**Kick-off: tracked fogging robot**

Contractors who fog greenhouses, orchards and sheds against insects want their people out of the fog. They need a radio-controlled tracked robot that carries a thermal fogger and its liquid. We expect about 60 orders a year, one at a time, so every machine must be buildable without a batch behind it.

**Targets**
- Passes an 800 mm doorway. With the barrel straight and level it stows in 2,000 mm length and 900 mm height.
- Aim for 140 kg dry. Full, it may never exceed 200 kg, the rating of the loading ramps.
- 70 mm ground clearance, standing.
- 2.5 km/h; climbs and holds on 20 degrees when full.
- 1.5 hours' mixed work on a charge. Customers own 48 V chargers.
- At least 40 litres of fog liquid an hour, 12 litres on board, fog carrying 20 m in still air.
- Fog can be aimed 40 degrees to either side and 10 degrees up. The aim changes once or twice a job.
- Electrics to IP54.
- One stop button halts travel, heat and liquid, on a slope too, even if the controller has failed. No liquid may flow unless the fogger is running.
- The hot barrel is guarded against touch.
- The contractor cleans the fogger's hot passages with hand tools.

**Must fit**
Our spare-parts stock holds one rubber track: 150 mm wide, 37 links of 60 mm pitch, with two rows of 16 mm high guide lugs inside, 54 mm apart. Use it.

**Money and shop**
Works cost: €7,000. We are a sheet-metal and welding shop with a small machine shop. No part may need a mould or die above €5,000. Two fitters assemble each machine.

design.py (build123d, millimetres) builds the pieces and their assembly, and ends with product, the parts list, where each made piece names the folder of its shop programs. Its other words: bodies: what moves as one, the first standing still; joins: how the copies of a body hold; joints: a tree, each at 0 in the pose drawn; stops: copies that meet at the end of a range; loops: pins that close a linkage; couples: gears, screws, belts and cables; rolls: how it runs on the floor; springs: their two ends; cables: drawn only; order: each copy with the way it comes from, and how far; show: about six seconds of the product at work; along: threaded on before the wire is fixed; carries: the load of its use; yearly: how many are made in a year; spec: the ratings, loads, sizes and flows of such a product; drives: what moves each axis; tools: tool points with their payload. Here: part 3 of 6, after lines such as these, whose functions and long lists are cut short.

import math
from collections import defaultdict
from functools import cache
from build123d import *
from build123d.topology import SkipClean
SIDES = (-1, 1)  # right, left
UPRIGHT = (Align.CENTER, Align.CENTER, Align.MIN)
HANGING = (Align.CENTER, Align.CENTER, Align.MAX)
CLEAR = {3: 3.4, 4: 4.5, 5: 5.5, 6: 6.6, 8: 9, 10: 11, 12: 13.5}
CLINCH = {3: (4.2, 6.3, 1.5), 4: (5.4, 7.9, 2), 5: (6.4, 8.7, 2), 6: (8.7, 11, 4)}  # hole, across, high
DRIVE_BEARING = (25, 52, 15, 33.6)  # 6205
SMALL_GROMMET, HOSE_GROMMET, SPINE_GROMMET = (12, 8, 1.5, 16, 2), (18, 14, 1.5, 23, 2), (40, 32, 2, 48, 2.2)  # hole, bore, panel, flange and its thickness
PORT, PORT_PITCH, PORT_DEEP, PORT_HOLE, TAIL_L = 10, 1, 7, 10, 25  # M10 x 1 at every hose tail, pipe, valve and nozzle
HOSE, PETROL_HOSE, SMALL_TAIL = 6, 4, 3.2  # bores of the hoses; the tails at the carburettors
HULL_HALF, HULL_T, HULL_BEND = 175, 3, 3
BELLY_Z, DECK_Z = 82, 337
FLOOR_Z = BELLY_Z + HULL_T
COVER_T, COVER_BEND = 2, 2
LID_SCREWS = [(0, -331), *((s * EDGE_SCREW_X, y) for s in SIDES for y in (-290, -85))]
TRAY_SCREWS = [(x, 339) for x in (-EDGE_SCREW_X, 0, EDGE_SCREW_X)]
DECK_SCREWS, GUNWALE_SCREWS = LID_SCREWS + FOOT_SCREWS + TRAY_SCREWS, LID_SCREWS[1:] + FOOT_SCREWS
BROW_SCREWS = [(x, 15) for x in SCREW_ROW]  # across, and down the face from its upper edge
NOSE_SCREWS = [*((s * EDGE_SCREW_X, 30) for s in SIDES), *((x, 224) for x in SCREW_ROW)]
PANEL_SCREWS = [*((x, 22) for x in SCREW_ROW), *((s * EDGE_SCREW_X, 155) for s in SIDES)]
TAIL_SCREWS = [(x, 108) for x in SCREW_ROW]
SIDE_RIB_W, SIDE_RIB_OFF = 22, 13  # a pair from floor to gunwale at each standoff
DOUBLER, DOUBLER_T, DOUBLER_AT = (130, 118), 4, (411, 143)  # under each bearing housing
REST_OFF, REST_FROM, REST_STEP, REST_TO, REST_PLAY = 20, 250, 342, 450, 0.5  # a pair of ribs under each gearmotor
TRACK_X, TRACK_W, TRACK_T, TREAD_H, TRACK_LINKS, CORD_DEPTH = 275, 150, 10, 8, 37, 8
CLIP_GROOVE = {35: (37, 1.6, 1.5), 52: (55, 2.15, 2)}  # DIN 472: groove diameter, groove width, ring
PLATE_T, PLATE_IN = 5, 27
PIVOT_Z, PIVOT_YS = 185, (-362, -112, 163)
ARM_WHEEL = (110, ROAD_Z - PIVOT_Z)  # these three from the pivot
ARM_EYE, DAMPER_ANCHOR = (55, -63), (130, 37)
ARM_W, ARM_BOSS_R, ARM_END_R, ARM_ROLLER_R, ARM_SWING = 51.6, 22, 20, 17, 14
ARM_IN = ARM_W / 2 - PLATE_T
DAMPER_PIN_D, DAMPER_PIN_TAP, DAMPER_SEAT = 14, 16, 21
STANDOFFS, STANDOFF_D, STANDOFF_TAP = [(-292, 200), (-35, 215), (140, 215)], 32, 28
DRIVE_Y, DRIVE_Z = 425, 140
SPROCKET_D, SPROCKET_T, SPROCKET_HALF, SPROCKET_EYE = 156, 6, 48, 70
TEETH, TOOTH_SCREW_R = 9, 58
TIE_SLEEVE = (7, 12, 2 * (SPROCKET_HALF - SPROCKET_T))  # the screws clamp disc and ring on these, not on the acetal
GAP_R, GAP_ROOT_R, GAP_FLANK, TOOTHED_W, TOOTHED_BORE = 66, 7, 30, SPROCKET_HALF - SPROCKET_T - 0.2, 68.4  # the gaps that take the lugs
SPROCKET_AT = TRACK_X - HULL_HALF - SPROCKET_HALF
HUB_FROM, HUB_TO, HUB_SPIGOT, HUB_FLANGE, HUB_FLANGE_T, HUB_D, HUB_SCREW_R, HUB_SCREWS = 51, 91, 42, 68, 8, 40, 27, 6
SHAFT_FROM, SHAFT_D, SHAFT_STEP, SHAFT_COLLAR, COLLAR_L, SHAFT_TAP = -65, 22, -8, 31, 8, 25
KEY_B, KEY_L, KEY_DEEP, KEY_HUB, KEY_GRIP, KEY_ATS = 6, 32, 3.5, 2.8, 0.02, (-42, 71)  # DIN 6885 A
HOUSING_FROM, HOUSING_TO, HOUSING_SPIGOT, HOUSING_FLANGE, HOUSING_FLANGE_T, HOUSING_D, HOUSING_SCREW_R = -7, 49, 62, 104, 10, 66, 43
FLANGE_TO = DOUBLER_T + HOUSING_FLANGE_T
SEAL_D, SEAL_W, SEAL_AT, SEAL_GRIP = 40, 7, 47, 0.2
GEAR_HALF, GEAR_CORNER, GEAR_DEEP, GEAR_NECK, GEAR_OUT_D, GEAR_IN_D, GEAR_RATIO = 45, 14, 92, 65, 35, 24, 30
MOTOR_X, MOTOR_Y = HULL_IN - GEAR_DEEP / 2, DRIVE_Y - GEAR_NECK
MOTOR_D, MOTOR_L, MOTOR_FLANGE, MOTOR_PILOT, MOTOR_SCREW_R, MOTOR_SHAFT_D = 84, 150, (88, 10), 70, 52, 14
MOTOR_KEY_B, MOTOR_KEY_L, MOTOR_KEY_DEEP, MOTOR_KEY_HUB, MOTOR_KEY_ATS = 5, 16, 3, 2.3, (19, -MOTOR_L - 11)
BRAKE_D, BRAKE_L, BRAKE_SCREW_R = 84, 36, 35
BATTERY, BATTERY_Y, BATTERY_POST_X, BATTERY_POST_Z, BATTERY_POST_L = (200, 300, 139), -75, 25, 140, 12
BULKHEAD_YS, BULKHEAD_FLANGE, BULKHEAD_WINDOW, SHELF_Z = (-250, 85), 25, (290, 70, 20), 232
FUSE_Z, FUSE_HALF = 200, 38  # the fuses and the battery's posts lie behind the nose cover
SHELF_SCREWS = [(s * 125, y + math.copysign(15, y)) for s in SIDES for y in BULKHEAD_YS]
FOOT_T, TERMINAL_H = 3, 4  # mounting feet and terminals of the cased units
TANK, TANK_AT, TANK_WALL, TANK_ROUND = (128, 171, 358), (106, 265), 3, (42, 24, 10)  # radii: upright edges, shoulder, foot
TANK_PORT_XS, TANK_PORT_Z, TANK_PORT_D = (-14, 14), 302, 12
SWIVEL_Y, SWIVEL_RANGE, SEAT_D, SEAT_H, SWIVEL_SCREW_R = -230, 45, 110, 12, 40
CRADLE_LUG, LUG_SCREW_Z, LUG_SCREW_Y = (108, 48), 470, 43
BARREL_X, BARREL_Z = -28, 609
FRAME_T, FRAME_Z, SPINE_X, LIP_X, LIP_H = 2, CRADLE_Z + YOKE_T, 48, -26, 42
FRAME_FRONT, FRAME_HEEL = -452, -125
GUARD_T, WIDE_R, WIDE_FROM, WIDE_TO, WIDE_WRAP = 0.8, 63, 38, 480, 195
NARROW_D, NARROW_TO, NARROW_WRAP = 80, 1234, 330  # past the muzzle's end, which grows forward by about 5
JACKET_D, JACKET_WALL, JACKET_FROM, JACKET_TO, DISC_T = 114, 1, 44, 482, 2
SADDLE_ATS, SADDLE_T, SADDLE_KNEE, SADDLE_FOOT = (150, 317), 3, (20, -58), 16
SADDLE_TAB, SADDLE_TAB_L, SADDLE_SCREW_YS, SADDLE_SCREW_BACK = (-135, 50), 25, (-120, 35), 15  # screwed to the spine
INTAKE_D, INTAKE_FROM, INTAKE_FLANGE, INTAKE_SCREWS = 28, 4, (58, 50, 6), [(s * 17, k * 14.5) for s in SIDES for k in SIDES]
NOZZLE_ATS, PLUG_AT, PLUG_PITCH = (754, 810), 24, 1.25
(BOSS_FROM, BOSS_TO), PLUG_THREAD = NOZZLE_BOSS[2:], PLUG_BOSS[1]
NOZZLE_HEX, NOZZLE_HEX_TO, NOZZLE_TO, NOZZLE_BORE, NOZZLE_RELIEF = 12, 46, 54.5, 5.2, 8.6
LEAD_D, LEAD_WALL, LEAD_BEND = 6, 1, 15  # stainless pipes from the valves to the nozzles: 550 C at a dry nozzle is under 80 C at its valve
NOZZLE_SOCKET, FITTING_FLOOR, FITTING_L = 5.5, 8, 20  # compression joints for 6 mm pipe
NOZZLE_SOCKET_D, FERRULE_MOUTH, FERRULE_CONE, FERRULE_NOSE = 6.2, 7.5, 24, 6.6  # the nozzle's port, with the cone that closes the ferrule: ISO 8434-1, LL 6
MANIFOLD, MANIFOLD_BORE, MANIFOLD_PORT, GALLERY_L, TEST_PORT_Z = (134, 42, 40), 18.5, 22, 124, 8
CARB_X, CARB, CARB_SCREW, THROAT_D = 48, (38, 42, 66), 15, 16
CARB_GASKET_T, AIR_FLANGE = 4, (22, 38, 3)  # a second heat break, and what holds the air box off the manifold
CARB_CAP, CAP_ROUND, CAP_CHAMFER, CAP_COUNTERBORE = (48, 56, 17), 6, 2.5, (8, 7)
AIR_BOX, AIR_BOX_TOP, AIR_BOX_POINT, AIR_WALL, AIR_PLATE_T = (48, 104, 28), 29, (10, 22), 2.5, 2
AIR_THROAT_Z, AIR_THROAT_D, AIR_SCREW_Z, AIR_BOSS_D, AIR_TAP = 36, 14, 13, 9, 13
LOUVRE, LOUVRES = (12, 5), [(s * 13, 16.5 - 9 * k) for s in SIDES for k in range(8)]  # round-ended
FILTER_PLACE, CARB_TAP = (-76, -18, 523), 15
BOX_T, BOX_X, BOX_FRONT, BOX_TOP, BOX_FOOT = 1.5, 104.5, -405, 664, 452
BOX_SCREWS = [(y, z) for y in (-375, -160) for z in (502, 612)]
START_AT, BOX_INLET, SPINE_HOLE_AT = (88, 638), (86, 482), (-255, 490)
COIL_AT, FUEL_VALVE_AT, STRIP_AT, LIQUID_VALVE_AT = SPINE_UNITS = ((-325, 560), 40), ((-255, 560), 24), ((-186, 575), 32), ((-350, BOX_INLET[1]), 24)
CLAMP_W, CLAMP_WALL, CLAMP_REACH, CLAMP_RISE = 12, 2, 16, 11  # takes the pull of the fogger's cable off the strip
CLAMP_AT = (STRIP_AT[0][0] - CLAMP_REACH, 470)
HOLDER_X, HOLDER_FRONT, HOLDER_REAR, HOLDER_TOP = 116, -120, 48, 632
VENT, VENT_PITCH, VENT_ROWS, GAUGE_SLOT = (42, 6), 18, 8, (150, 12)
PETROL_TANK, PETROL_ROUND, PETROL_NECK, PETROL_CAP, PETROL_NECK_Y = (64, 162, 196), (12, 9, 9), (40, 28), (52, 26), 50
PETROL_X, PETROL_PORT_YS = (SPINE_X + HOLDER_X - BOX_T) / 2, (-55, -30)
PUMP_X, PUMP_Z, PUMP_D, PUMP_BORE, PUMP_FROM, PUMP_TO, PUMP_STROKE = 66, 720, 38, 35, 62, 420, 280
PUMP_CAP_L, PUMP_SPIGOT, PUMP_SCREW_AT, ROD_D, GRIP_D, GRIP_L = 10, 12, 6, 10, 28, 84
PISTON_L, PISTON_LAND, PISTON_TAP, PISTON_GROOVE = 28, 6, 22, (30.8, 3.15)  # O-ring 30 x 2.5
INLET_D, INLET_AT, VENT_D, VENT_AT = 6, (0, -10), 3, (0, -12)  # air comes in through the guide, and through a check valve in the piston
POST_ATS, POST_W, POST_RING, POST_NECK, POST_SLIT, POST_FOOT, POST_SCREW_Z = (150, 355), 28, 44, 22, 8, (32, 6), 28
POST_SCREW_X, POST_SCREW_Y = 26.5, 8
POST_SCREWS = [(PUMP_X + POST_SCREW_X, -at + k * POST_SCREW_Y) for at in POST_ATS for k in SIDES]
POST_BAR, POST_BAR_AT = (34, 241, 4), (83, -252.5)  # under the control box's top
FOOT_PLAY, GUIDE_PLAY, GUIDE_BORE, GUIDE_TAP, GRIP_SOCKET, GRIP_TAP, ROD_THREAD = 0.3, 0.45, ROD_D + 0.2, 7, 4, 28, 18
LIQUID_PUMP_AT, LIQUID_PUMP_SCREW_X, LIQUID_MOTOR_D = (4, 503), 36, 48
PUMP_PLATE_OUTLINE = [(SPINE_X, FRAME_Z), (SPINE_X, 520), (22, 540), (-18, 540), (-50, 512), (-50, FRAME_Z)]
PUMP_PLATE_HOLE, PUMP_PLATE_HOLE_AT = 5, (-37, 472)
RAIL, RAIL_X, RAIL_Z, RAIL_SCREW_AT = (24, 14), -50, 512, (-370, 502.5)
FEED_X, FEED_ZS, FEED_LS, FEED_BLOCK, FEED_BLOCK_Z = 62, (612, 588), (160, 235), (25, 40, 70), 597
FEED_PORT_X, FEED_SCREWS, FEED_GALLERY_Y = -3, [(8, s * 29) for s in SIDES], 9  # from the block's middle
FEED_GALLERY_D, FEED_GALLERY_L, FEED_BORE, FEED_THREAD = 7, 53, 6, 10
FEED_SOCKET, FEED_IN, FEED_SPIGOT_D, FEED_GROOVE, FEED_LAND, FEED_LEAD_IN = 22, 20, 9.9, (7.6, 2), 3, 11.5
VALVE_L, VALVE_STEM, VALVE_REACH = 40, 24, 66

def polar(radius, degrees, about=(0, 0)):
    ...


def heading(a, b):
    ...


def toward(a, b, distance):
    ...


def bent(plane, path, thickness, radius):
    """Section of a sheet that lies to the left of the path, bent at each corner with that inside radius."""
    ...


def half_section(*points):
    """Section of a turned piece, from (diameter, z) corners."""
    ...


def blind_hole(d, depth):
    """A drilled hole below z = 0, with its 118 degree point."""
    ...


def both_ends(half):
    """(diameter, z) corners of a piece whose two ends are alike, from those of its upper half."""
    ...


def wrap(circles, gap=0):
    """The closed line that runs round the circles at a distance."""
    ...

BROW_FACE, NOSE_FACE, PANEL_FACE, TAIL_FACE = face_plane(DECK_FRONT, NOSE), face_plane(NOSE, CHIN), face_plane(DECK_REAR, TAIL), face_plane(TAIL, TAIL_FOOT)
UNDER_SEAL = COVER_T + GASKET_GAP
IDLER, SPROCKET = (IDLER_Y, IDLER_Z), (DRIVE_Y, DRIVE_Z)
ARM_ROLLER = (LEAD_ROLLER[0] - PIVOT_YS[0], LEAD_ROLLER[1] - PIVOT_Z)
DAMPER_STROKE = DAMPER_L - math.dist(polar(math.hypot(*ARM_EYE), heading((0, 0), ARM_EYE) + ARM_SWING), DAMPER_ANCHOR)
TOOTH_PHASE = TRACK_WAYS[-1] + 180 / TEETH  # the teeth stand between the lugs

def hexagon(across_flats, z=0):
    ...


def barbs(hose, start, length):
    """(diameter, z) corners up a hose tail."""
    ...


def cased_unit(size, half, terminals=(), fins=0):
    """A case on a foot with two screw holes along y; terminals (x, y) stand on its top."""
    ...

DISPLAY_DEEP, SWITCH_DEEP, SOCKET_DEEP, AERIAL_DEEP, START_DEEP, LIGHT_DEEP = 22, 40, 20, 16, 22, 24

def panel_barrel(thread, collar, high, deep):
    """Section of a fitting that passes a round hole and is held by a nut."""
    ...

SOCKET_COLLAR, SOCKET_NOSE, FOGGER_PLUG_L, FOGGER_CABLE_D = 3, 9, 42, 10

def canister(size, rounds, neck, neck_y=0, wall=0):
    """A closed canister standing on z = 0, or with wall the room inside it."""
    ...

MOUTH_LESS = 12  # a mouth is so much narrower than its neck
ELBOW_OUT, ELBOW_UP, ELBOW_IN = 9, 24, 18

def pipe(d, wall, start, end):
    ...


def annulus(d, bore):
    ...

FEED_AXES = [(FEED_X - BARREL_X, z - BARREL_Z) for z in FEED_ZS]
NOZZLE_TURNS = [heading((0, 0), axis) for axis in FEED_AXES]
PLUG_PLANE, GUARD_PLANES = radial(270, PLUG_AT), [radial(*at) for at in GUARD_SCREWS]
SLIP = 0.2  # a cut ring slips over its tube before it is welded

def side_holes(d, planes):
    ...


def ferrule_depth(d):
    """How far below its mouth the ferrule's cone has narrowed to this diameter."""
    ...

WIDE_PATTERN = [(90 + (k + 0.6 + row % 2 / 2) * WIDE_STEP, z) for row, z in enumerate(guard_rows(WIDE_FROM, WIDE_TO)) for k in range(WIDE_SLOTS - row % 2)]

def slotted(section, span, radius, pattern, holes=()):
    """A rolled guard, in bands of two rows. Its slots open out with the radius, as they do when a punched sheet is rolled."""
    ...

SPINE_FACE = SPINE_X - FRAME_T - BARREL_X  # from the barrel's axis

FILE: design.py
@cache
def make_wide_guard():
    with BuildSketch() as section:
        with BuildLine():
            for r in (WIDE_R, WIDE_R - GUARD_T):
                Line((SPINE_FACE, r), (0, r))
                CenterArc((0, 0), r, 90, WIDE_WRAP)
            Line((SPINE_FACE, WIDE_R), (SPINE_FACE, WIDE_R - GUARD_T))
            Line(polar(WIDE_R, 90 + WIDE_WRAP), polar(WIDE_R - GUARD_T, 90 + WIDE_WRAP))
        make_face()
    return slotted(section.sketch, (WIDE_FROM, WIDE_TO), WIDE_R, WIDE_PATTERN, side_holes(CLEAR[4], GUARD_PLANES))


@cache
def make_saddle():
    r, floor, edge = WIDE_R - GUARD_T - 0.3, FRAME_Z + FRAME_T - BARREL_Z, SPINE_FACE - 2 * SADDLE_T - 1
    with BuildPart() as saddle:
        with BuildSketch():
            Circle(r)
            Polygon((0, r), (0, 0), SADDLE_KNEE, (edge - SADDLE_FOOT, floor), (edge, floor), (edge, r), align=None)
            Circle((JACKET_D + SLIP) / 2, mode=Mode.SUBTRACT)
        extrude(amount=SADDLE_T)
        extrude(bent(Plane.XZ.offset(-SADDLE_TAB[1]), [(SPINE_FACE, -SADDLE_TAB_L), (SPINE_FACE, SADDLE_T), (edge - 1, SADDLE_T)], SADDLE_T, SADDLE_T), amount=SADDLE_TAB[1] - SADDLE_TAB[0])
        with Locations(*[Plane((SPINE_FACE, y, -SADDLE_SCREW_BACK), z_dir=(1, 0, 0)) for y in SADDLE_SCREW_YS]):
            Hole(CLINCH[5][0] / 2, SADDLE_T)
    return saddle.part


@cache
def make_pipe_stay():  # takes a hand's force on the valves off the feed pipes
    (x, upper), (_, lower) = FEED_AXES
    with BuildPart() as stay:
        with BuildSketch():
            with Locations((10, (upper + lower) / 2)):
                RectangleRounded(x, upper - lower + 24, 3, align=(Align.MIN, Align.CENTER))
            Circle((NARROW_D + SLIP) / 2, mode=Mode.SUBTRACT)
            for axis, turn in zip(FEED_AXES, NOZZLE_TURNS):
                with Locations(polar(10, turn, axis)):
                    SlotCenterToCenter(20, PORT + 1, rotation=turn, mode=Mode.SUBTRACT)
        extrude(amount=DISC_T)
    return stay.part


# ================================================================ fogger: carburettors
MANIFOLD_HALF = [size / 2 for size in MANIFOLD]
CARB_SCREWS = [(s * CARB_X + k * 12, k * CARB_SCREW) for s in SIDES for k in SIDES]
END_PLUG, PLUG_RING = (20, 1.5, 12), (20.2, 24, 1.5)  # thread, pitch, length; DIN 7603


@cache
def make_manifold():
    x, y, z = MANIFOLD_HALF
    with BuildPart() as block:
        Box(*MANIFOLD)
        with Locations(Plane.YZ.offset(x)):  # the gallery, plugged at its mouth
            add(blind_hole(MANIFOLD_BORE, GALLERY_L), mode=Mode.SUBTRACT)
            Hole(END_PLUG[0] / 2, END_PLUG[2] + 2)
        with Locations(Plane.XZ.offset(y)):
            add(blind_hole(MANIFOLD_PORT, y), mode=Mode.SUBTRACT)
        with Locations(*[(s * CARB_X, 0, z) for s in SIDES]):
            add(blind_hole(THROAT_D, z), mode=Mode.SUBTRACT)
        with Locations(*[(*at, z) for at in CARB_SCREWS]):
            Hole(4 / 2, CARB_TAP)
        with Locations(Plane.XY.rotated((180, 0, 0)).offset(z)):
            Hole(PORT / 2, z)
        with Locations(Plane((-CARB_X, -y, TEST_PORT_Z), z_dir=(0, -1, 0))):  # for a pressure gauge, shut by a screw
            Hole(5 / 2, y)
        with Locations(Plane.XZ), Locations(*INTAKE_SCREWS):
            Hole(CLEAR[6] / 2)
    return block.part


@cache
def make_end_plug():
    with BuildPart() as plug:
        revolve(half_section((0, 4), (25, 4), (25, 0), (END_PLUG[0], 0), (END_PLUG[0], -END_PLUG[2]), (0, -END_PLUG[2])), Axis.Z)
        extrude(hexagon(10, 4), amount=-8, mode=Mode.SUBTRACT)
    return plug.part


CARB_HOLES = [(k * 12, k * CARB_SCREW) for k in SIDES]
FUEL_TAIL, PRIMER_TAIL, BULB_AT = (8, -CARB[1] / 2, 16), (-8, -CARB[1] / 2, 52), (-CARB[0] / 2, 4, 26)
AIR_MOUTH = Plane((0, CARB[1] / 2 + AIR_FLANGE[2], AIR_THROAT_Z), x_dir=(-1, 0, 0), z_dir=(0, 1, 0))


@cache
def make_carburettor_gasket():
    with BuildPart() as gasket:
        with BuildSketch():
            RectangleRounded(*CARB[:2], 4)
            Circle(THROAT_D / 2, mode=Mode.SUBTRACT)
            with Locations(*CARB_HOLES):
                Circle(CLEAR[4] / 2, mode=Mode.SUBTRACT)
        extrude(amount=CARB_GASKET_T)
    return gasket.part


@cache
def make_carburettor():
    """z = 0 on the manifold; air enters at +y."""
    width, length, high = CARB
    with BuildPart() as body:
        with BuildSketch():
            RectangleRounded(width, length, 4)
        extrude(amount=high)
        for z in (6, 44):  # the diaphragm covers part it in three
            with BuildSketch(Plane.XY.offset(z)):
                Rectangle(2 * width, 2 * length)
                RectangleRounded(width - 4, length - 4, 3, mode=Mode.SUBTRACT)
            extrude(amount=3, mode=Mode.SUBTRACT)
        for tail in (FUEL_TAIL, PRIMER_TAIL):
            with Locations(Plane(tail, z_dir=(0, -1, 0))):
                Cylinder(SMALL_TAIL / 2, 10, align=UPRIGHT)
        with Locations(Plane((8, -length / 2, 36), z_dir=(0, -1, 0))):  # mixture screw
            Cylinder(3, 10, align=UPRIGHT)
            with Locations((0, 0, 10)):
                Cylinder(8, 5, align=UPRIGHT)
        with Locations((-width / 2, -8, 55)):  # throttle lever
            Box(3, 18, 16, align=(Align.MAX, Align.CENTER, Align.CENTER))
        with BuildSketch(AIR_MOUTH):
            RectangleRounded(*AIR_FLANGE[:2], 6)
        extrude(amount=-AIR_FLANGE[2] - 2)
        with Locations(*CARB_HOLES):
            Hole(CLEAR[4] / 2)
        Cylinder(THROAT_D / 2, AIR_THROAT_Z + THROAT_D / 2, align=UPRIGHT, mode=Mode.SUBTRACT)
        with Locations(AIR_MOUTH):
            Hole(AIR_THROAT_D / 2, AIR_MOUTH.origin.Y)
            with Locations(*AIR_SCREWS):
                Hole(4 / 2, AIR_TAP)
    return body.part


@cache
def make_primer_bulb():
    with BuildPart() as bulb:
        with Locations(Plane(BULB_AT, z_dir=(-1, 0, 0))):
            Cylinder(10, 14, align=UPRIGHT)
        fillet(bulb.edges().sort_by(Axis.X)[0], 8)
    return bulb.part


@cache
def make_carburettor_cap():
    with BuildPart() as cap:
        with BuildSketch():
            RectangleRounded(*CARB_CAP[:2], CAP_ROUND)
        extrude(amount=CARB_CAP[2])
        chamfer(cap.edges().group_by(Axis.Z)[-1], CAP_CHAMFER)
        with Locations(*[(*at, CARB_CAP[2]) for at in CARB_HOLES]):
            CounterBoreHole(CLEAR[4] / 2, CAP_COUNTERBORE[0] / 2, CAP_COUNTERBORE[1])
    return cap.part


AIR_SCREWS = [(0, k * AIR_SCREW_Z) for k in SIDES]


def air_box_outline(inset=0):
    """A shield with its point down, about the carburettor's throat."""
    half, top, foot, (point, rise) = AIR_BOX[0] / 2, AIR_BOX_TOP, AIR_BOX_TOP - AIR_BOX[1], AIR_BOX_POINT
    with BuildSketch() as outline:
        Polygon((half, top), (-half, top), (-half, foot + rise), (-point, foot), (point, foot), (half, foot + rise), align=None)
        fillet(outline.vertices(), 10)
        if inset:
            offset(amount=-inset)
    return outline.sketch


@cache
def make_air_box_plate():
    with BuildPart() as plate:
        extrude(air_box_outline(), amount=AIR_PLATE_T)
        Hole(AIR_THROAT_D / 2)
        with Locations(*AIR_SCREWS):
            Hole(CLEAR[4] / 2)
    return plate.part


@cache
def make_air_box():
    deep = AIR_BOX[2]
    with BuildPart() as box:
        extrude(air_box_outline(), amount=deep)
        extrude(air_box_outline(AIR_WALL), amount=deep - AIR_WALL, mode=Mode.SUBTRACT)
        with BuildSketch(Plane.XY.offset(deep)):
            with Locations(*LOUVRES):
                SlotOverall(*LOUVRE)
        extrude(amount=-AIR_WALL, mode=Mode.SUBTRACT)
        with Locations(*AIR_SCREWS):
            Cylinder(AIR_BOSS_D / 2, deep, align=UPRIGHT)
            Hole(CLEAR[4] / 2)
    return box.part


PLUG_L, FILTER_L, PRESSURE_SWITCH_L = 62, 60, 36


@cache
def make_spark_plug():
    with BuildPart() as plug:
        revolve(half_section((0, -16), (3, -16), (3, -12), (PLUG_THREAD, -12), (PLUG_THREAD, 0), (20, 0), (20, 8), (12, 8), (12, 40), (7, 46), (7, PLUG_L), (0, PLUG_L)), Axis.Z)
        extrude(hexagon(19, 8), amount=9)
    return plug.part


@cache
def make_pressure_switch():
    with BuildPart() as switch:
        revolve(half_section((0, -PORT_DEEP), (PORT, -PORT_DEEP), (PORT, 8), (22, 8), (22, PRESSURE_SWITCH_L - 6), (14, PRESSURE_SWITCH_L), (0, PRESSURE_SWITCH_L)), Axis.Z)
        extrude(hexagon(19), amount=8)
    return switch.part


@cache
def make_fuel_filter():
    """It hangs in its hose, clear of the manifold; the petrol comes in from below."""
    with BuildPart() as body:
        revolve(half_section((0, 0), (5, 0), (5, 12), (12, 12), (20, 16), (20, 30), (12, 32), (12, FILTER_L - 10), (SMALL_TAIL, FILTER_L - 10), (SMALL_TAIL, FILTER_L), (0, FILTER_L)), Axis.Z)
    return body.part


# ================================================================ fogger: frame, boxes and tanks, in the robot's own coordinates
SPINE_TOP = BARREL_Z + WIDE_R
SADDLE_SCREWS = [(SADDLE_SCREW_BACK - at, BARREL_Z + y) for at in SADDLE_ATS for y in SADDLE_SCREW_YS]
SPINE_OUTLINE = [(FRAME_FRONT, FRAME_Z + 6), (FRAME_HEEL + 3, FRAME_Z + 6), (FRAME_HEEL + 3, FRAME_Z), (HOLDER_REAR, FRAME_Z), (HOLDER_REAR, HOLDER_TOP), (-WIDE_FROM + 20, HOLDER_TOP), (-WIDE_FROM, SPINE_TOP), (BOX_FRONT - 5, SPINE_TOP), (BOX_FRONT - 5, 560), (FRAME_FRONT, 520)]


@cache
def make_fogger_frame():
    with BuildPart() as frame:
        extrude(bent(Plane.XZ.offset(-FRAME_HEEL), [(LIP_X, FRAME_Z + LIP_H), (LIP_X, FRAME_Z), (SPINE_X, FRAME_Z), (SPINE_X, FRAME_Z + 7)], FRAME_T, FRAME_T), amount=FRAME_HEEL - FRAME_FRONT)
        with BuildSketch(Plane.YZ.offset(SPINE_X)):
            Polygon(*SPINE_OUTLINE, align=None)
            with Locations(*BOX_SCREWS):
                Circle(CLINCH[5][0] / 2, mode=Mode.SUBTRACT)
            with Locations(CLAMP_AT, *[(y, z + k * half) for (y, z), half in SPINE_UNITS for k in SIDES]):
                Circle(CLINCH[4][0] / 2, mode=Mode.SUBTRACT)
            with Locations(*SADDLE_SCREWS):
                Circle(CLEAR[5] / 2, mode=Mode.SUBTRACT)
            with Locations(SPINE_HOLE_AT):  # way for hoses and leads
                Circle(SPINE_GROMMET[0] / 2, mode=Mode.SUBTRACT)
        extrude(amount=-FRAME_T)
        with Locations(*[Plane((LIP_X, SWIVEL_Y + s * LUG_SCREW_Y, LUG_SCREW_Z), z_dir=(-1, 0, 0)) for s in SIDES]):
            Hole(CLINCH[6][0] / 2, FRAME_T)
    return frame.part


@cache
def make_pump_plate():
    x, z = LIQUID_PUMP_AT
    with BuildPart() as plate:
        with BuildSketch(Plane.XZ):
            Polygon(*PUMP_PLATE_OUTLINE, align=None)
            with Locations(LIQUID_PUMP_AT):
                Circle(LIQUID_MOTOR_D / 2 + 1, mode=Mode.SUBTRACT)
            with Locations(PUMP_PLATE_HOLE_AT):
                Circle(PUMP_PLATE_HOLE / 2, mode=Mode.SUBTRACT)
            with Locations(*[(x + s * LIQUID_PUMP_SCREW_X, z) for s in SIDES]):
                Circle(CLINCH[4][0] / 2, mode=Mode.SUBTRACT)
        extrude(amount=FRAME_T)
    return plate.part


@cache
def make_frame_rail():
    with BuildPart() as rail:
        extrude(bent(Plane.XZ.offset(-FRAME_HEEL), [(RAIL_X + RAIL[0], RAIL_Z), (RAIL_X, RAIL_Z), (RAIL_X, RAIL_Z - RAIL[1])], FRAME_T, FRAME_T), amount=FRAME_HEEL - FRAME_FRONT)
        with Locations(Plane((RAIL_X, *RAIL_SCREW_AT), z_dir=(-1, 0, 0))):
            Hole(CLEAR[3] / 2, FRAME_T)
    return rail.part


@cache
def make_rail_stay():
    with BuildPart() as stay:
        with BuildSketch(Plane.XZ):
            Polygon((LIP_X, FRAME_Z + 10), (LIP_X, RAIL_Z - FRAME_T), (RAIL_X + 5, RAIL_Z - FRAME_T), (RAIL_X + 5, RAIL_Z - RAIL[1]), (LIP_X - 8, FRAME_Z + 10), align=None)
        extrude(amount=FRAME_T)
    return stay.part


def wall_box(x, front, rear, foot, top, lid_z):
    """A sheet box against the spine: a face at x, with flanges at front and rear and a third at lid_z, its top or its foot."""
    inset, mid = 2 * BOX_T + 1, (foot + top) / 2
    low, high = (foot, top - inset) if lid_z == top else (foot + inset, top)
    with BuildPart() as box:
        extrude(bent(Plane.XY.offset(low), [(SPINE_X, front), (x, front), (x, rear), (SPINE_X, rear)], BOX_T, BOX_T), amount=high - low)
        extrude(bent(Plane.XZ.offset(inset - rear), [(x, mid), (x, lid_z), (SPINE_X, lid_z)][:: 1 if lid_z == top else -1], BOX_T, BOX_T), amount=rear - front - 2 * inset)
    return box.part


PETROL_INLET = Plane((PETROL_X, FRAME_HEEL, FRAME_Z + BOX_T + PETROL_TANK[2] + ELBOW_OUT), z_dir=(0, 1, 0))
FEED_BLOCK_AT = (FEED_X - FEED_PORT_X, BOX_FRONT - FEED_BLOCK[1] / 2, FEED_BLOCK_Z)
FEED_SCREW_ATS = [(FEED_BLOCK_AT[0] + x, FEED_BLOCK_Z + z) for x, z in FEED_SCREWS]

@cache
def make_control_box():
    with BuildPart() as box:
        add(wall_box(BOX_X, BOX_FRONT, FRAME_HEEL, BOX_FOOT, BOX_TOP, BOX_TOP))
        # The top laps over front and rear, and the two seams are welded.
        reach, corner = BOX_X - 2 * BOX_T - SPINE_X, (Align.MIN, Align.MIN, Align.MAX)
        with Locations((SPINE_X, BOX_FRONT, BOX_TOP)):
            Box(reach, FRAME_HEEL - BOX_FRONT, BOX_T, align=corner)
        with Locations(*[(SPINE_X, y, BOX_TOP - BOX_T - 0.3) for y in (BOX_FRONT, FRAME_HEEL - BOX_T)]):
            Box(reach, BOX_T, 2 * BOX_T, align=corner)
        with Locations(Plane.YZ.offset(BOX_X)), Locations(*BOX_SCREWS):
            Hole(CLEAR[5] / 2, BOX_T)
        with Locations(Plane.XZ.offset(-BOX_FRONT)):
            with Locations(START_AT):
                Hole(12.2 / 2, BOX_T)
            with Locations(BOX_INLET):
                Hole(HOSE_GROMMET[0] / 2, BOX_T)
            with Locations(*FEED_SCREW_ATS):
                Hole(CLINCH[4][0] / 2, BOX_T)
        with Locations(PETROL_INLET):
            Hole(SMALL_GROMMET[0] / 2, BOX_T)
        with Locations(*[(*at, BOX_TOP) for at in POST_SCREWS]):
            Hole(CLEAR[4] / 2, BOX_T)
    return box.part


@cache
def make_post_bar():
    with BuildPart() as bar:
        with BuildSketch():
            with Locations(POST_BAR_AT):
                RectangleRounded(*POST_BAR[:2], 3)
            with Locations(*POST_SCREWS):
                Circle(4 / 2, mode=Mode.SUBTRACT)
        extrude(amount=-POST_BAR[2])
    return bar.part


HOLDER_Y = (HOLDER_FRONT + HOLDER_REAR) / 2


@cache
def make_tank_holder():
    middle = (FRAME_Z + HOLDER_TOP) / 2
    with BuildPart() as holder:
        add(wall_box(HOLDER_X, HOLDER_FRONT, HOLDER_REAR, FRAME_Z, HOLDER_TOP, FRAME_Z))
        with BuildSketch(Plane.YZ.offset(HOLDER_X)):
            with Locations((HOLDER_Y, middle)):
                SlotOverall(*GAUGE_SLOT, rotation=90)
            for s in SIDES:
                with Locations((HOLDER_Y + s * 42, middle)), GridLocations(0, VENT_PITCH, 1, VENT_ROWS):
                    SlotOverall(*VENT, rotation=s * 35)
        extrude(amount=-BOX_T, mode=Mode.SUBTRACT)
    return holder.part


@cache
def make_petrol_tank():
    with BuildPart() as tank:
        add(canister(PETROL_TANK, PETROL_ROUND, PETROL_NECK, PETROL_NECK_Y))
        add(canister(PETROL_TANK, PETROL_ROUND, PETROL_NECK, PETROL_NECK_Y, TANK_WALL), mode=Mode.SUBTRACT)
        with Locations((0, PETROL_NECK_Y, PETROL_TANK[2] + PETROL_NECK[1])):
            Hole((PETROL_NECK[0] - MOUTH_LESS) / 2, 2 * TANK_WALL)
        with Locations(*[(0, y, PETROL_TANK[2]) for y in PETROL_PORT_YS]):
            Hole(TANK_PORT_D / 2, 2 * TANK_WALL)
    return tank.part


COIL, COIL_TERMINALS = (44, 66, 28), {"supply": (-12, -22), "spark": (10, -22), "button": (0, 22)}
FUEL_VALVE, FUEL_VALVE_TERMINALS = (30, 34, 28), {"in": (-8, 9), "out": (-8, -9), "coil": (8, 0)}
STRIP, STRIP_TERMINALS = (34, 50, 14), {"liquid": (-8, -16), "valve": (-8, 0), "ignition": (-8, 16), "pump": (8, -16), "engine": (8, 0)}
LIQUID_VALVE, LIQUID_VALVE_TAILS = (30, 34, 46), 60


@cache
def make_ignition_unit():
    return cased_unit(COIL, COIL_AT[1], COIL_TERMINALS.values())


@cache
def make_fuel_valve():
    return cased_unit(FUEL_VALVE, FUEL_VALVE_AT[1], FUEL_VALVE_TERMINALS.values())


@cache
def make_liquid_valve():
    with BuildPart() as valve:
        add(cased_unit(LIQUID_VALVE, LIQUID_VALVE_AT[1]))
        with Locations(Plane((0, 0, BOX_INLET[0] - SPINE_X), z_dir=(1, 0, 0))):
            Cylinder(4.5, LIQUID_VALVE_TAILS)
    return valve.part


@cache
def make_terminal_strip():
    return cased_unit(STRIP, STRIP_AT[1], STRIP_TERMINALS.values())


@cache
def make_cable_clamp():
    outside = FOGGER_CABLE_D / 2 + CLAMP_WALL
    with BuildPart() as clamp:
        with BuildSketch(Plane.XZ):
            Polygon((-CLAMP_W / 2, 0), (CLAMP_REACH + outside, 0), (CLAMP_REACH + outside, CLAMP_RISE), (CLAMP_REACH - outside, CLAMP_RISE), (CLAMP_REACH - outside, FOOT_T), (-CLAMP_W / 2, FOOT_T), align=None)
            with Locations((CLAMP_REACH, CLAMP_RISE)):
                Circle(outside)
                Circle(FOGGER_CABLE_D / 2, mode=Mode.SUBTRACT)
        extrude(amount=CLAMP_W / 2, both=True)
        Hole(CLEAR[4] / 2)
    return clamp.part


@cache
def make_start_switch():
    with BuildPart() as switch:
        revolve(panel_barrel(12, 17, 9, START_DEEP), Axis.Z)
        with Locations((0, 0, 9)):
            Hole(9 / 2, 7)
    return switch.part


@cache
def make_start_button():
    with BuildPart() as button:
        revolve(half_section((0, 2), (9, 2), (9, 18), (16, 18), (16, 32), (0, 32)), Axis.Z)
        fillet(button.edges().sort_by(Axis.Z)[-1], 4)
    return button.part


# ================================================================ fogger: liquid line
LIQUID_MOTOR_L, LIQUID_PORTS, LIQUID_PORT_X = 100, {"in": (-10, 18), "out": (8, 38)}, 44  # ports: y, z on the left of the head


@cache
def make_liquid_pump():
    """z forward from the pump plate."""
    with BuildPart() as pump:
        with BuildSketch():
            add(Face(wrap([((LIQUID_PUMP_SCREW_X, 0), 7), ((0, 0.01), 29), ((-LIQUID_PUMP_SCREW_X, 0), 7), ((0, -0.01), 29)])))
        extrude(amount=6)
        with BuildSketch(Plane.XY.offset(6)):
            RectangleRounded(58, 52, 18)
        with BuildSketch(Plane.XY.offset(62)):
            RectangleRounded(46, 36, 10)
        loft()
        with BuildSketch(Plane.XY.offset(62)):  # bypass valve
            RectangleRounded(34, 22, 5)
        extrude(amount=8)
        Cylinder(LIQUID_MOTOR_D / 2, LIQUID_MOTOR_L, align=HANGING)
        for (y, z), tail in zip(LIQUID_PORTS.values(), (9, HOSE + 1)):
            with Locations(Plane((0, y, z), z_dir=(1, 0, 0))):
                Cylinder(tail / 2, LIQUID_PORT_X, align=UPRIGHT)
        with GridLocations(2 * LIQUID_PUMP_SCREW_X, 0, 2, 1):
            Hole(CLEAR[4] / 2)
    return pump.part


@cache
def make_feed_block():
    _, y, z = (size / 2 for size in FEED_BLOCK)
    with BuildPart() as block:
        Box(*FEED_BLOCK)
        with Locations(Plane((FEED_PORT_X, FEED_GALLERY_Y, -z), z_dir=(0, 0, -1))):
            add(blind_hole(FEED_GALLERY_D, FEED_GALLERY_L), mode=Mode.SUBTRACT)
            Hole(PORT / 2, PORT_HOLE)
        with Locations(*[Plane((FEED_PORT_X, -y, at - FEED_BLOCK_Z), z_dir=(0, -1, 0)) for at in FEED_ZS]):
            add(blind_hole(PORT, FEED_SOCKET), mode=Mode.SUBTRACT)
            add(blind_hole(FEED_BORE, y + FEED_GALLERY_Y - 1), mode=Mode.SUBTRACT)
            Cone(PORT / 2, FEED_LEAD_IN / 2, (FEED_LEAD_IN - PORT) / 2, align=HANGING, mode=Mode.SUBTRACT)
        with Locations(Plane.XZ), Locations(*FEED_SCREWS):
            Hole(CLEAR[4] / 2)
    return block.part


def feed_pipe(length):
    """z forward from the end that slides in the feed block."""
    d, (groove, width) = FEED_SPIGOT_D, FEED_GROOVE
    spigot = [(d - 1.4, 0), (d, 0.7), (d, FEED_LAND), (groove, FEED_LAND), (groove, FEED_LAND + width), (d, FEED_LAND + width), (d, FEED_SOCKET + 2), (PORT, FEED_SOCKET + 3)]
    return half_section((FEED_BORE, 0), *spigot, (PORT, length - 0.7), (PORT - 1.4, length), (FEED_BORE, length))


@cache
def make_short_feed_pipe():
    with BuildPart() as tube:
        revolve(feed_pipe(FEED_LS[0]), Axis.Z)
    return tube.part


@cache
def make_long_feed_pipe():
    with BuildPart() as tube:
        revolve(feed_pipe(FEED_LS[1]), Axis.Z)
    return tube.part


@cache
def make_feed_ring():
    with BuildPart() as ring:
        Torus((FEED_GROOVE[0] + PORT) / 4, 0.75)
    return ring.part


# Along the barrel: the feed pipes' rear end, and the valves' middles. Then each lead pipe's leg out of its nozzle, and its run back to the valve.
FEED_FROM = FEED_BLOCK[1] - FEED_IN - BOX_FRONT
VALVE_MIDDLES = [FEED_FROM + length - PORT_DEEP + VALVE_L / 2 for length in FEED_LS]
LEAD_FROM = NOZZLE_TO - NOZZLE_SOCKET
LEAD_LEGS = [(math.hypot(*axis) - LEAD_FROM, nozzle - valve - VALVE_L / 2 - FITTING_FLOOR) for axis, nozzle, valve in zip(FEED_AXES, NOZZLE_ATS, VALVE_MIDDLES)]


def lead_pipe(leg, back):
    with BuildPart() as tube:
        with BuildSketch():
            add(annulus(LEAD_D, LEAD_D - 2 * LEAD_WALL))
        with BuildLine(Plane.XZ):
            FilletPolyline((0, 0), (0, leg), (back, leg), radius=LEAD_BEND)
        sweep()
    return tube.part


@cache
def make_upper_lead_pipe():
    return lead_pipe(*LEAD_LEGS[0])


@cache
def make_lower_lead_pipe():
    return lead_pipe(*LEAD_LEGS[1])


@cache
def make_pipe_fitting():
    """With its nut and ferrule drawn up on the pipe."""
    with BuildPart() as fitting:
        extrude(hexagon(14), amount=5)
        Cylinder(PORT / 2, PORT_DEEP, align=HANGING)
        Cylinder(PORT / 2, FITTING_FLOOR, align=UPRIGHT)
        extrude(hexagon(NOZZLE_HEX, FITTING_FLOOR), amount=FITTING_L - FITTING_FLOOR)
        Hole(LEAD_D / 2 - LEAD_WALL)
        with Locations((0, 0, FITTING_L)):
            Hole(LEAD_D / 2, FITTING_L - FITTING_FLOOR)
    return fitting.part


@cache
def make_nozzle_nut():
    """With its ferrule drawn into the cone; z = 0 on the nozzle's end."""
    nose = -ferrule_depth(FERRULE_NOSE)
    with BuildPart() as nut:
        extrude(hexagon(NOZZLE_HEX), amount=NOZZLE_SOCKET, both=True)
        Hole(LEAD_D / 2)
        Cylinder(PORT / 2, NOZZLE_SOCKET, align=HANGING, mode=Mode.SUBTRACT)
        revolve(half_section((LEAD_D, 0), (FERRULE_MOUTH, 0), (FERRULE_NOSE, nose), (LEAD_D, nose)), Axis.Z)
    return nut.part


@cache
def make_valve_body():
    """z along the pipe, the stem toward +x."""
    with BuildPart() as body:
        Cylinder(9.5, VALVE_L - 2 * PORT_DEEP)
        for s in SIDES:
            extrude(hexagon(15, s * VALVE_L / 2), amount=-s * (PORT_DEEP + 2))
        with Locations(Plane.YZ):
            Cylinder(6, VALVE_STEM - 6, align=UPRIGHT)
            Cylinder(3.05, VALVE_STEM, align=UPRIGHT, mode=Mode.SUBTRACT)
        Sphere(6.05, mode=Mode.SUBTRACT)
        Hole(3)
        with Locations(*[Plane((0, 0, s * VALVE_L / 2), z_dir=(0, 0, s)) for s in SIDES]):
            Hole(PORT / 2, PORT_DEEP + 1)
    return body.part


@cache
def make_valve_lever():
    """Shut: the lever and the ball's bore stand across the pipe."""
    with BuildPart() as lever:
        Sphere(6)
        with Locations(Plane.YZ):
            Cylinder(3, VALVE_STEM + 3, align=UPRIGHT)
        with Locations(Plane.XZ):
            Hole(3)
        with BuildSketch(Plane.YZ.offset(VALVE_STEM - 4)):
            with Locations((8, 0)):
                SlotOverall(30, 12)
        extrude(amount=3)
        with BuildSketch(Plane.YZ.offset(VALVE_STEM - 5.5)):
            with Locations((VALVE_REACH / 2 + 7, 0)):
                SlotOverall(VALVE_REACH - 14, 14)
        extrude(amount=6)
    return lever.part


# ================================================================ fogger: hand pump; z runs forward, y is up
PISTON_FROM = PUMP_TO - PUMP_SPIGOT - PUMP_STROKE - PISTON_L
GRIP_AT = PUMP_TO + PUMP_CAP_L


@cache
def make_pump_barrel():
    with BuildPart() as barrel:
        revolve(pipe(PUMP_D, (PUMP_D - PUMP_BORE) / 2, PUMP_FROM, PUMP_TO), Axis.Z)
        with Locations(Plane.YZ), Locations((0, PUMP_TO - PUMP_SCREW_AT)):
            Hole(CLEAR[3] / 2)
    return barrel.part


def pump_cap(bore, play):
    """z = 0 on the barrel's end, the spigot toward -z."""
    spigot = PUMP_BORE - play
    return half_section((bore, -PUMP_SPIGOT), (spigot - 1, -PUMP_SPIGOT), (spigot, 0.5 - PUMP_SPIGOT), (spigot, 0), (PUMP_D + 2, 0), (PUMP_D + 2, PUMP_CAP_L - 3), (PUMP_D - 4, PUMP_CAP_L), (bore, PUMP_CAP_L))


@cache
def make_pump_foot():
    with BuildPart() as cap:
        revolve(pump_cap(PORT, FOOT_PLAY), Axis.Z)
    return cap.part


@cache
def make_pump_guide():
    with BuildPart() as cap:
        revolve(pump_cap(GUIDE_BORE, GUIDE_PLAY), Axis.Z)
        with Locations(*[Plane((s * PUMP_BORE / 2, 0, -PUMP_SCREW_AT), z_dir=(s, 0, 0)) for s in SIDES]):
            Hole(3 / 2, GUIDE_TAP)
        with Locations(VENT_AT):
            Hole(VENT_D / 2)
    return cap.part


ROD_FROM, ROD_TO = PISTON_FROM + PISTON_L - ROD_THREAD, GRIP_AT + GRIP_SOCKET + ROD_THREAD


@cache
def make_pump_rod():
    half = (ROD_TO - ROD_FROM) / 2
    with BuildPart() as rod:
        revolve(half_section(*both_ends([(ROD_D, half - ROD_THREAD), (6.2, half - ROD_THREAD), (6.2, half - ROD_THREAD + 2), (8, half - ROD_THREAD + 2), (8, half - 0.9), (6.2, half), (0, half)])), Axis.Z)
    return rod.part


@cache
def make_pump_piston():
    d, (groove, width) = PUMP_BORE - 0.3, PISTON_GROOVE
    with BuildPart() as piston:
        revolve(half_section((0, 0), (d - 1, 0), (d, 0.5), (d, PISTON_LAND), (groove, PISTON_LAND), (groove, PISTON_LAND + width), (d, PISTON_LAND + width), (d, PISTON_L - 0.5), (d - 1, PISTON_L), (8, PISTON_L), (8, PISTON_L - PISTON_TAP), (0, PISTON_L - PISTON_TAP - 2.4)), Axis.Z)
        with Locations(INLET_AT):
            Hole(INLET_D / 2)
    return piston.part


@cache
def make_inlet_valve():
    """Its collar lies on the piston's crown, so the pressure seats it; three barbs keep it there."""
    ribs = [corner for z in (2, 5, 8) for corner in ((INLET_D, z), (INLET_D + 0.08, z), (INLET_D, z + 2))]
    with BuildPart() as valve:
        revolve(half_section((3, -1), (8, -1), (8, 0), (INLET_D, 0), *ribs, (INLET_D - 1, 12), (3, 12)), Axis.Z)
    return valve.part


OUTLET_BRANCH = (-17, 0, 6)


@cache
def make_outlet_valve():
    with BuildPart() as valve:
        extrude(hexagon(14), amount=12)
        Cylinder(PORT / 2, PORT_DEEP, align=HANGING)
        revolve(half_section((0, 12), *barbs(PETROL_HOSE, 12, TAIL_L - 12), (0, TAIL_L)), Axis.Z)
        with Locations(Plane(OUTLET_BRANCH, z_dir=(1, 0, 0))):
            Cylinder(SMALL_TAIL / 2, 12, align=UPRIGHT)
        Hole(PETROL_HOSE / 3)
    return valve.part


@cache
def make_piston_ring():
    with BuildPart() as ring:
        Torus(PISTON_GROOVE[0] / 2 + 1.05, 1.25)
    return ring.part


@cache
def make_pump_grip():
    with BuildPart() as grip:
        revolve(half_section((8, GRIP_SOCKET), (ROD_D + 0.5, GRIP_SOCKET), (ROD_D + 0.5, 0), (20, 0), (GRIP_D, 30), (GRIP_D, GRIP_L - 4), (GRIP_D - 8, GRIP_L), (0, GRIP_L), (0, GRIP_TAP + 2.4), (8, GRIP_TAP)), Axis.Z)
    return grip.part


POST_H = PUMP_Z - BOX_TOP


def post_outline():
    with BuildSketch() as outline:
        Circle(POST_RING / 2)
        Rectangle(POST_NECK, POST_H - 1, align=(Align.CENTER, Align.MAX))
        with Locations((POST_SLIT / 2, -POST_H)):
            Rectangle(POST_FOOT[0] - POST_SLIT / 2, POST_FOOT[1], align=(Align.MIN, Align.MIN))
        fillet([v for v in outline.vertices() if abs(abs(v.X) - POST_NECK / 2) < 0.01 and v.Y > 2 - POST_H], 4.5)
        Circle(PUMP_D / 2 + 0.02, mode=Mode.SUBTRACT)
        Rectangle(POST_SLIT, POST_H, align=(Align.CENTER, Align.MAX), mode=Mode.SUBTRACT)
    return outline.sketch


@cache
def make_pump_post():
    with BuildPart() as post:
        extrude(post_outline(), amount=POST_W / 2, both=True)
        with Locations(Plane((POST_NECK / 2, -POST_SCREW_Z, 0), z_dir=(1, 0, 0))):
            Hole(CLEAR[4] / 2, POST_NECK / 2)
            Hole(4 / 2, POST_NECK)
        with Locations(*[Plane((POST_SCREW_X, POST_FOOT[1] - POST_H, k * POST_SCREW_Y), z_dir=(0, 1, 0)) for k in SIDES]):
            Hole(CLEAR[4] / 2, POST_FOOT[1])
    return post.part


# ================================================================ where each copy goes, on which body, and in what order
UP, DOWN, FORE, AFT, LEFT, RIGHT = (0, 0, 1), (0, 0, -1), (0, -1, 0), (0, 1, 0), (1, 0, 0), (-1, 0, 0)
SIDE_NAME = {-1: "right", 1: "left"}
PLACES, BODIES = defaultdict(list), defaultdict(list, hull=[])
JOINS, JOINTS, STOPS, LOOPS, COUPLES, SPRINGS, DRIVES, ROLLING = ([] for _ in range(8))
FLIP = Rot(180, 0, 0)


def copy(piece, place=Location(), body="hull"):
    PLACES[piece].append(place)
    BODIES[body].append(f"{piece}-{len(PLACES[piece])}")
    return BODIES[body][-1]


def copies(piece, places, body="hull"):
    return [copy(piece, place, body) for place in places]


def join(kind, *pairs):
    JOINS.extend([a, b, kind] for a, b in pairs)


def hinge(name, on, at, axis=LEFT, **more):
    JOINTS.append({"name": name, "type": "hinge", "on": on, "moves": name, "at": at, "axis": axis, **more})


def put(what, way=None, travel=40):
    step = {"put": [what] if isinstance(what, str) else list(what)}
    return {**step, "from": tuple(way), "travel": travel} if way else step


def group(name, steps, way=None, travel=40):
    """Builds the steps aside, and then brings the whole in."""
    return [{"group": name, "steps": steps}, put("@" + name, way, travel)]


def facing(way, at):
    """At that point, with z the given way."""
    return Plane(at, z_dir=way).location


def across(side, x, y, z):
    """At x from the middle on that side, with z outward."""
    return Location((side * x, y, z), (0, 90 * side, 0))


def on_face(face, points, way, height=0):
    """That far from a face of the hull, and with z along its normal (1) or against it (-1)."""
    return [face.location * Pos(*at, way * height) * (FLIP if way < 0 else Location()) for at in points]


def under(z, points):
    return [Pos(*at, z) * FLIP for at in points]


def clinch(plate, d, places, body="hull", stainless=False):
    """Clinch nuts that stand on one face of a plate; stainless sheet takes hardened ones. Gives their step."""
    nuts = copies(f"Hard clinch nut M{d}" if stainless else f"Clinch nut M{d}", places, body)
    join("press", *((nut, plate) for nut in nuts))
    return put(nuts, places[0].z_axis.direction, 20)


def gasket_stops(plate, places):
    """Self-clinching standoffs that are pressed through a plate from its inner face. Gives their step."""
    stops = copies("Gasket stop", [place * FLIP for place in places])
    join("press", *((stop, plate) for stop in stops))
    return put(stops, places[0].z_axis.direction, 20)


def lock(screws, threaded):
    join("glue", *((screw, threaded) for screw in screws))  # thread lock, or on a fitting thread sealant; a spanner undoes both


def keyed(side):
    """On the hull's side at the drive shaft, with z outward and x toward the keys and a sprocket tooth."""
    return Plane((side * HULL_HALF, *SPROCKET), x_dir=(0, *polar(1, TOOTH_PHASE)), z_dir=(side, 0, 0)).location


FUSE_PLACE = Plane((0, BULKHEAD_YS[0] - HULL_T, FUSE_Z), x_dir=UP, z_dir=FORE).location
FUSE_FEET = [FUSE_PLACE * Pos(0, k * FUSE_HALF, 0) for k in SIDES]


def weld_hull():
    floor, bow, stern, pan_ = copy("Floor"), copy("Bow"), copy("Stern"), copy("Battery pan", Pos(0, BATTERY_Y, FLOOR_Z))
    bulkheads = copies("Bulkhead", [Location((0, y, 0), (0, 0, 180 * (y < 0))) for y in BULKHEAD_YS])
    right, left = copy("Right side"), copy("Left side")
    # The plates get their clinch nuts on the press, and are then MIG welded in a jig, tight along every outside seam.
    join("weld", *((side, plate) for side in (right, left) for plate in (floor, bow, stern, *bulkheads)), *((floor, plate) for plate in (bow, stern, pan_, *bulkheads)))
    bare, sealed, deck = COVER_T + HULL_T, UNDER_SEAL + HULL_T, DECK_Z - HULL_T
    steps = group("floor", [put(floor), gasket_stops(floor, on_face(NOSE_FACE, NOSE_SCREWS[2:], 1, sealed)), clinch(floor, 5, on_face(TAIL_FACE, TAIL_SCREWS, -1, bare))])
    rests = copies("Drive rest", [Pos(s * MOTOR_X + k * REST_OFF, 0, 0) for s in SIDES for k in SIDES])
    join("weld", *((rest, floor) for rest in rests))
    steps.append(put([pan_, *rests], UP))
    for name, bulkhead, y in zip(("front", "rear"), bulkheads, BULKHEAD_YS):
        nuts = [clinch(bulkhead, 5, under(SHELF_Z - HULL_T, [at for at in SHELF_SCREWS if at[1] * y > 0]))]
        if name == "front":
            nuts.append(clinch(bulkhead, 4, [at * Pos(0, 0, -HULL_T) * FLIP for at in FUSE_FEET]))
        steps += group(f"{name} bulkhead", [put(bulkhead), *nuts], UP)
    steps += group("bow", [put(bow), clinch(bow, 5, on_face(BROW_FACE, BROW_SCREWS, 1, bare)), gasket_stops(bow, on_face(NOSE_FACE, NOSE_SCREWS[:2], 1, sealed)), gasket_stops(bow, under(deck, LID_SCREWS[:1]))], UP, 60)
    steps += group("stern", [put(stern), gasket_stops(stern, on_face(PANEL_FACE, PANEL_SCREWS, -1, sealed)), gasket_stops(stern, under(deck, TRAY_SCREWS))], UP, 60)
    for side, plate in zip(SIDES, (right, left)):
        out = (side, 0, 0)
        ribs = copies("Side rib", [Location((0, y + k * SIDE_RIB_OFF, 0), (0, 0, 180 * (side < 0))) for y, _ in STANDOFFS for k in SIDES])
        doubler = copy("Doubler", Pos(side * (HULL_HALF + DOUBLER_T / 2), 0, 0))
        join("weld", (doubler, plate), *((rib, part) for rib in ribs for part in (plate, floor)))
        nuts = gasket_stops(plate, under(deck, [at for at in GUNWALE_SCREWS if at[0] * side > 0]))
        steps += group(f"{SIDE_NAME[side]} side", [put(plate), nuts, put(ribs, (-side, 0, 0)), put(doubler, out)], out, 60)
    return steps


def fit_drive(side):
    """Gearbox, motor, brake, shaft and bearings of one track."""
    name, out, inward = SIDE_NAME[side], (side, 0, 0), (-side, 0, 0)
    track, rotor = f"{name} track", f"{name} rotor"
    wall = across(side, HULL_HALF, *SPROCKET)
    motor_at = Plane((side * MOTOR_X, MOTOR_Y, DRIVE_Z), x_dir=UP, z_dir=AFT).location
    gearbox, output, pinion = copy("Gearbox", wall), copy("Gearbox output", keyed(side), track), copy("Gearbox input", motor_at, rotor)
    housing, shaft = copy("Bearing housing", wall), copy("Drive shaft", keyed(side), track)
    seats = [wall * Pos(0, 0, z) for z in (0, DRIVE_BEARING[2] + COLLAR_L)]
    inner, outer = copies("Drive bearing inner ring", seats, track), copies("Drive bearing outer ring", seats)
    seal = copy("Shaft seal", wall * Pos(0, 0, SEAL_AT) * FLIP)
    clip = copy("Housing circlip", wall * Pos(0, 0, -CLIP_GROOVE[52][2]))
    keys = copies("Drive key", [keyed(side) * Location((SHAFT_D / 2 - KEY_DEEP, 0, z), (0, 90, 0)) for z in KEY_ATS], track)
    key_way = (0, *polar(1, TOOTH_PHASE))
    screws = copies("Cap screw M8x30", [wall * Pos(*polar(HOUSING_SCREW_R, 45 + 90 * k), FLANGE_TO) for k in range(4)])
    motor, spindle = copy("Motor", motor_at), copy("Motor shaft", motor_at, rotor)
    motor_keys = copies("Motor key", [motor_at * Location((MOTOR_SHAFT_D / 2 - MOTOR_KEY_DEEP, 0, z), (0, 90, 0)) for z in MOTOR_KEY_ATS], rotor)
    brake_at = motor_at * Pos(0, 0, -MOTOR_L)
    brake, disc = copy("Brake", brake_at), copy("Brake disc", brake_at, rotor)
    brake_screws = copies("Cap screw M4x45", [brake_at * Pos(*polar(BRAKE_SCREW_R, 120 * k), -BRAKE_L) * FLIP for k in range(3)])
    motor_screws = copies("Cap screw M6x20", [motor_at * Pos(*polar(MOTOR_SCREW_R, 45 + 90 * k), -MOTOR_FLANGE[1]) * FLIP for k in range(4)])
    join("press", (seal, housing), *((ring, shaft) for ring in inner), *((key, shaft) for key in keys), *((key, spindle) for key in motor_keys))
    join("snap", (clip, housing))
    join("glue", (housing, f"Doubler-{SIDES.index(side) + 1}"))  # flange sealant, which only seals: the screws hold
    lock(screws + motor_screws, gearbox)
    hinge(track, "hull", (side * TRACK_X, *SPROCKET))
    hinge(rotor, "hull", (side * MOTOR_X, MOTOR_Y, DRIVE_Z), AFT)
    COUPLES.append({"follows": rotor, "drive": track, "ratio": side * GEAR_RATIO, "between": [pinion, output], "unit": True})
    # 650 W at 3000 rpm is 2.07 N m; 30:1 at 90% gives 56 N m and 100 rpm
    DRIVES.append({"joint": track, "by": [motor, spindle], "rated": 56, "peak": 110, "speed": 600, "brake": True})
    spindle_steps = [put(shaft), put([inner[0], outer[0]], inward, 85), put([inner[1], outer[1]], out, 75)]
    motor_steps = [put([motor, spindle]), put(motor_keys, UP, 60), put([brake, disc], FORE), put(brake_screws, FORE, 50)]
    steps = [{"group": f"{name} gearmotor", "steps": [put([gearbox, output, pinion]), *group(f"{name} motor", motor_steps, FORE), put(motor_screws, FORE, 210)]}]
    # It goes down through the hatch with the motor raised, and is laid on its rests against the wall.
    heel = (side * MOTOR_X, DRIVE_Y + GEAR_HALF - GEAR_CORNER, DRIVE_Z + GEAR_HALF - GEAR_CORNER)
    steps += [{"put": [f"@{name} gearmotor"], "turn": {"at": heel, "axis": RIGHT, "angle": 28}, "path": [(-side * 40, 0, 0), (0, *polar(200, 180 - 28)), (0, 0, 250)]}]
    steps += group(f"{name} bearing", [put(housing), put(seal, inward, 60), *group(f"{name} shaft", spindle_steps, inward, 105), put(clip, inward, 70), put(keys[0], key_way, 20)], out, 90)
    return steps + [put(screws, out), put(keys[1], key_way, 20)]


def fit_sprocket(side):
    """Gives the steps before the track goes on and those after it, the ring and the toothed wheels."""
    name, out = SIDE_NAME[side], (side, 0, 0)
    track, wall, shaft = f"{name} track", keyed(side), f"Drive shaft-{SIDES.index(side) + 1}"
    middle = wall * Pos(0, 0, TRACK_X - HULL_HALF)
    disc, ring = copy("Sprocket disc", middle * Pos(0, 0, -SPROCKET_HALF), track), copy("Sprocket ring", middle * Pos(0, 0, SPROCKET_HALF - SPROCKET_T), track)
    toothed = copies("Toothed wheel", [middle * Pos(0, 0, k * TOOTHED_W - TIE_SLEEVE[2] / 2) for k in range(2)], track)
    sleeves = copies("Tie sleeve", [middle * Pos(*polar(TOOTH_SCREW_R, 360 * k / TEETH)) for k in range(TEETH)], track)
    ties = copies("Cap screw M6x100", [middle * Pos(*polar(TOOTH_SCREW_R, 360 * k / TEETH), SPROCKET_HALF) for k in range(TEETH)], track)
    hub = copy("Sprocket hub", wall, track)
    screws = copies("Cap screw M6x16", [wall * Pos(*polar(HUB_SCREW_R, 360 * k / HUB_SCREWS), SPROCKET_AT + SPROCKET_T + HUB_FLANGE_T) for k in range(HUB_SCREWS)], track)
    washer, screw = copy("Hub washer", wall * Pos(0, 0, HUB_TO), track), copy("Cap screw M10x20", wall * Pos(0, 0, HUB_TO + 2.5), track)
    lock([screw], shaft)
    lock(screws + ties, disc)
    before = [*group(f"{name} sprocket", [put(disc), put(hub, out), put(screws, out)], out, 60), put(washer, out), put(screw, out)]
    return before, [*(put(each, out, 130) for each in toothed), put(sleeves, out, 130), put(ring, out), put(ties, out, 130)], ring, toothed


def build_arm(side, k):
    """One trailing arm with its damper. Gives its steps and its axles' places."""
    name, out, inward = f"{SIDE_NAME[side]} arm {k + 1}", (side, 0, 0), (-side, 0, 0)
    x, y = side * TRACK_X, PIVOT_YS[k]

    def at(offset, dx=0):
        return (x + side * dx, y + offset[0], PIVOT_Z + offset[1])

    cheeks = copies("Arm plate" if k else "Lead arm plate", [Pos(at((0, 0), s * (ARM_IN + PLATE_T / 2))) for s in SIDES], name)
    tube = copy("Arm tube", facing(out, at((0, 0))), name)
    stations = [ARM_WHEEL] if k else [ARM_WHEEL, ARM_ROLLER]
    axles = copies("Arm axle", [facing(out, at(station)) for station in stations], name)
    bushes = copies("Arm bush", [facing((s * side, 0, 0), at((0, 0), s * ARM_W / 2)) for s in SIDES], name)
    pin = copy("Eye pin", facing(out, at(ARM_EYE)), name)
    screws = copies("Button screw M8x16", [facing((s * side, 0, 0), at(ARM_EYE, s * ARM_W / 2)) for s in SIDES], name)
    way = (0, *polar(1, heading(DAMPER_ANCHOR, ARM_EYE)))
    damper_at = Plane(at(DAMPER_ANCHOR), x_dir=LEFT, z_dir=way).location
    unit = "Damper" if k else "Lead damper"
    body, rod = copy(f"{unit} body", damper_at, f"{name} damper"), copy(f"{unit} rod", damper_at, f"{name} damper rod")
    spring = copy(f"{unit} spring", damper_at * Pos(0, 0, DAMPER_SEAT), f"{name} damper")
    join("weld", *((cheek, part) for cheek in cheeks for part in (tube, *axles)))
    join("press", *((bush, tube) for bush in bushes))
    lock(screws, pin)
    hinge(name, "hull", at((0, 0)), range=[0, ARM_SWING])
    hinge(f"{name} damper", "hull", at(DAMPER_ANCHOR), range=[-ARM_SWING, ARM_SWING])
    JOINTS.append({"name": f"{name} damper rod", "type": "slide", "on": f"{name} damper", "moves": f"{name} damper rod", "at": at(ARM_EYE), "axis": way, "range": [-DAMPER_STROKE, 0]})
    LOOPS.append({"between": [f"{name} damper rod", name], "at": at(ARM_EYE), "axis": LEFT})
    STOPS.extend({"joint": name, "at": end, "between": [body, rod]} for end in (0, ARM_SWING))
    SPRINGS.append({"copy": spring, "from": [f"{name} damper", at(toward(DAMPER_ANCHOR, ARM_EYE, DAMPER_SEAT))], "to": [f"{name} damper rod", at(toward(ARM_EYE, DAMPER_ANCHOR, DAMPER_SEAT))]})
    steps = [put(cheeks[0]), put([tube, *axles], out, 80), put(cheeks[1], out, 80), put(bushes[0], inward, 20), put(bushes[1], out, 20)]
    steps += [*group(f"{name} damper", [put([body, rod, spring]), put(pin, out, 60)], [-c for c in way], 60), put(screws[0], inward, 20), put(screws[1], out, 20)]
    return group(name, steps, out, 70), [(name, at(station)[1:]) for station in stations]
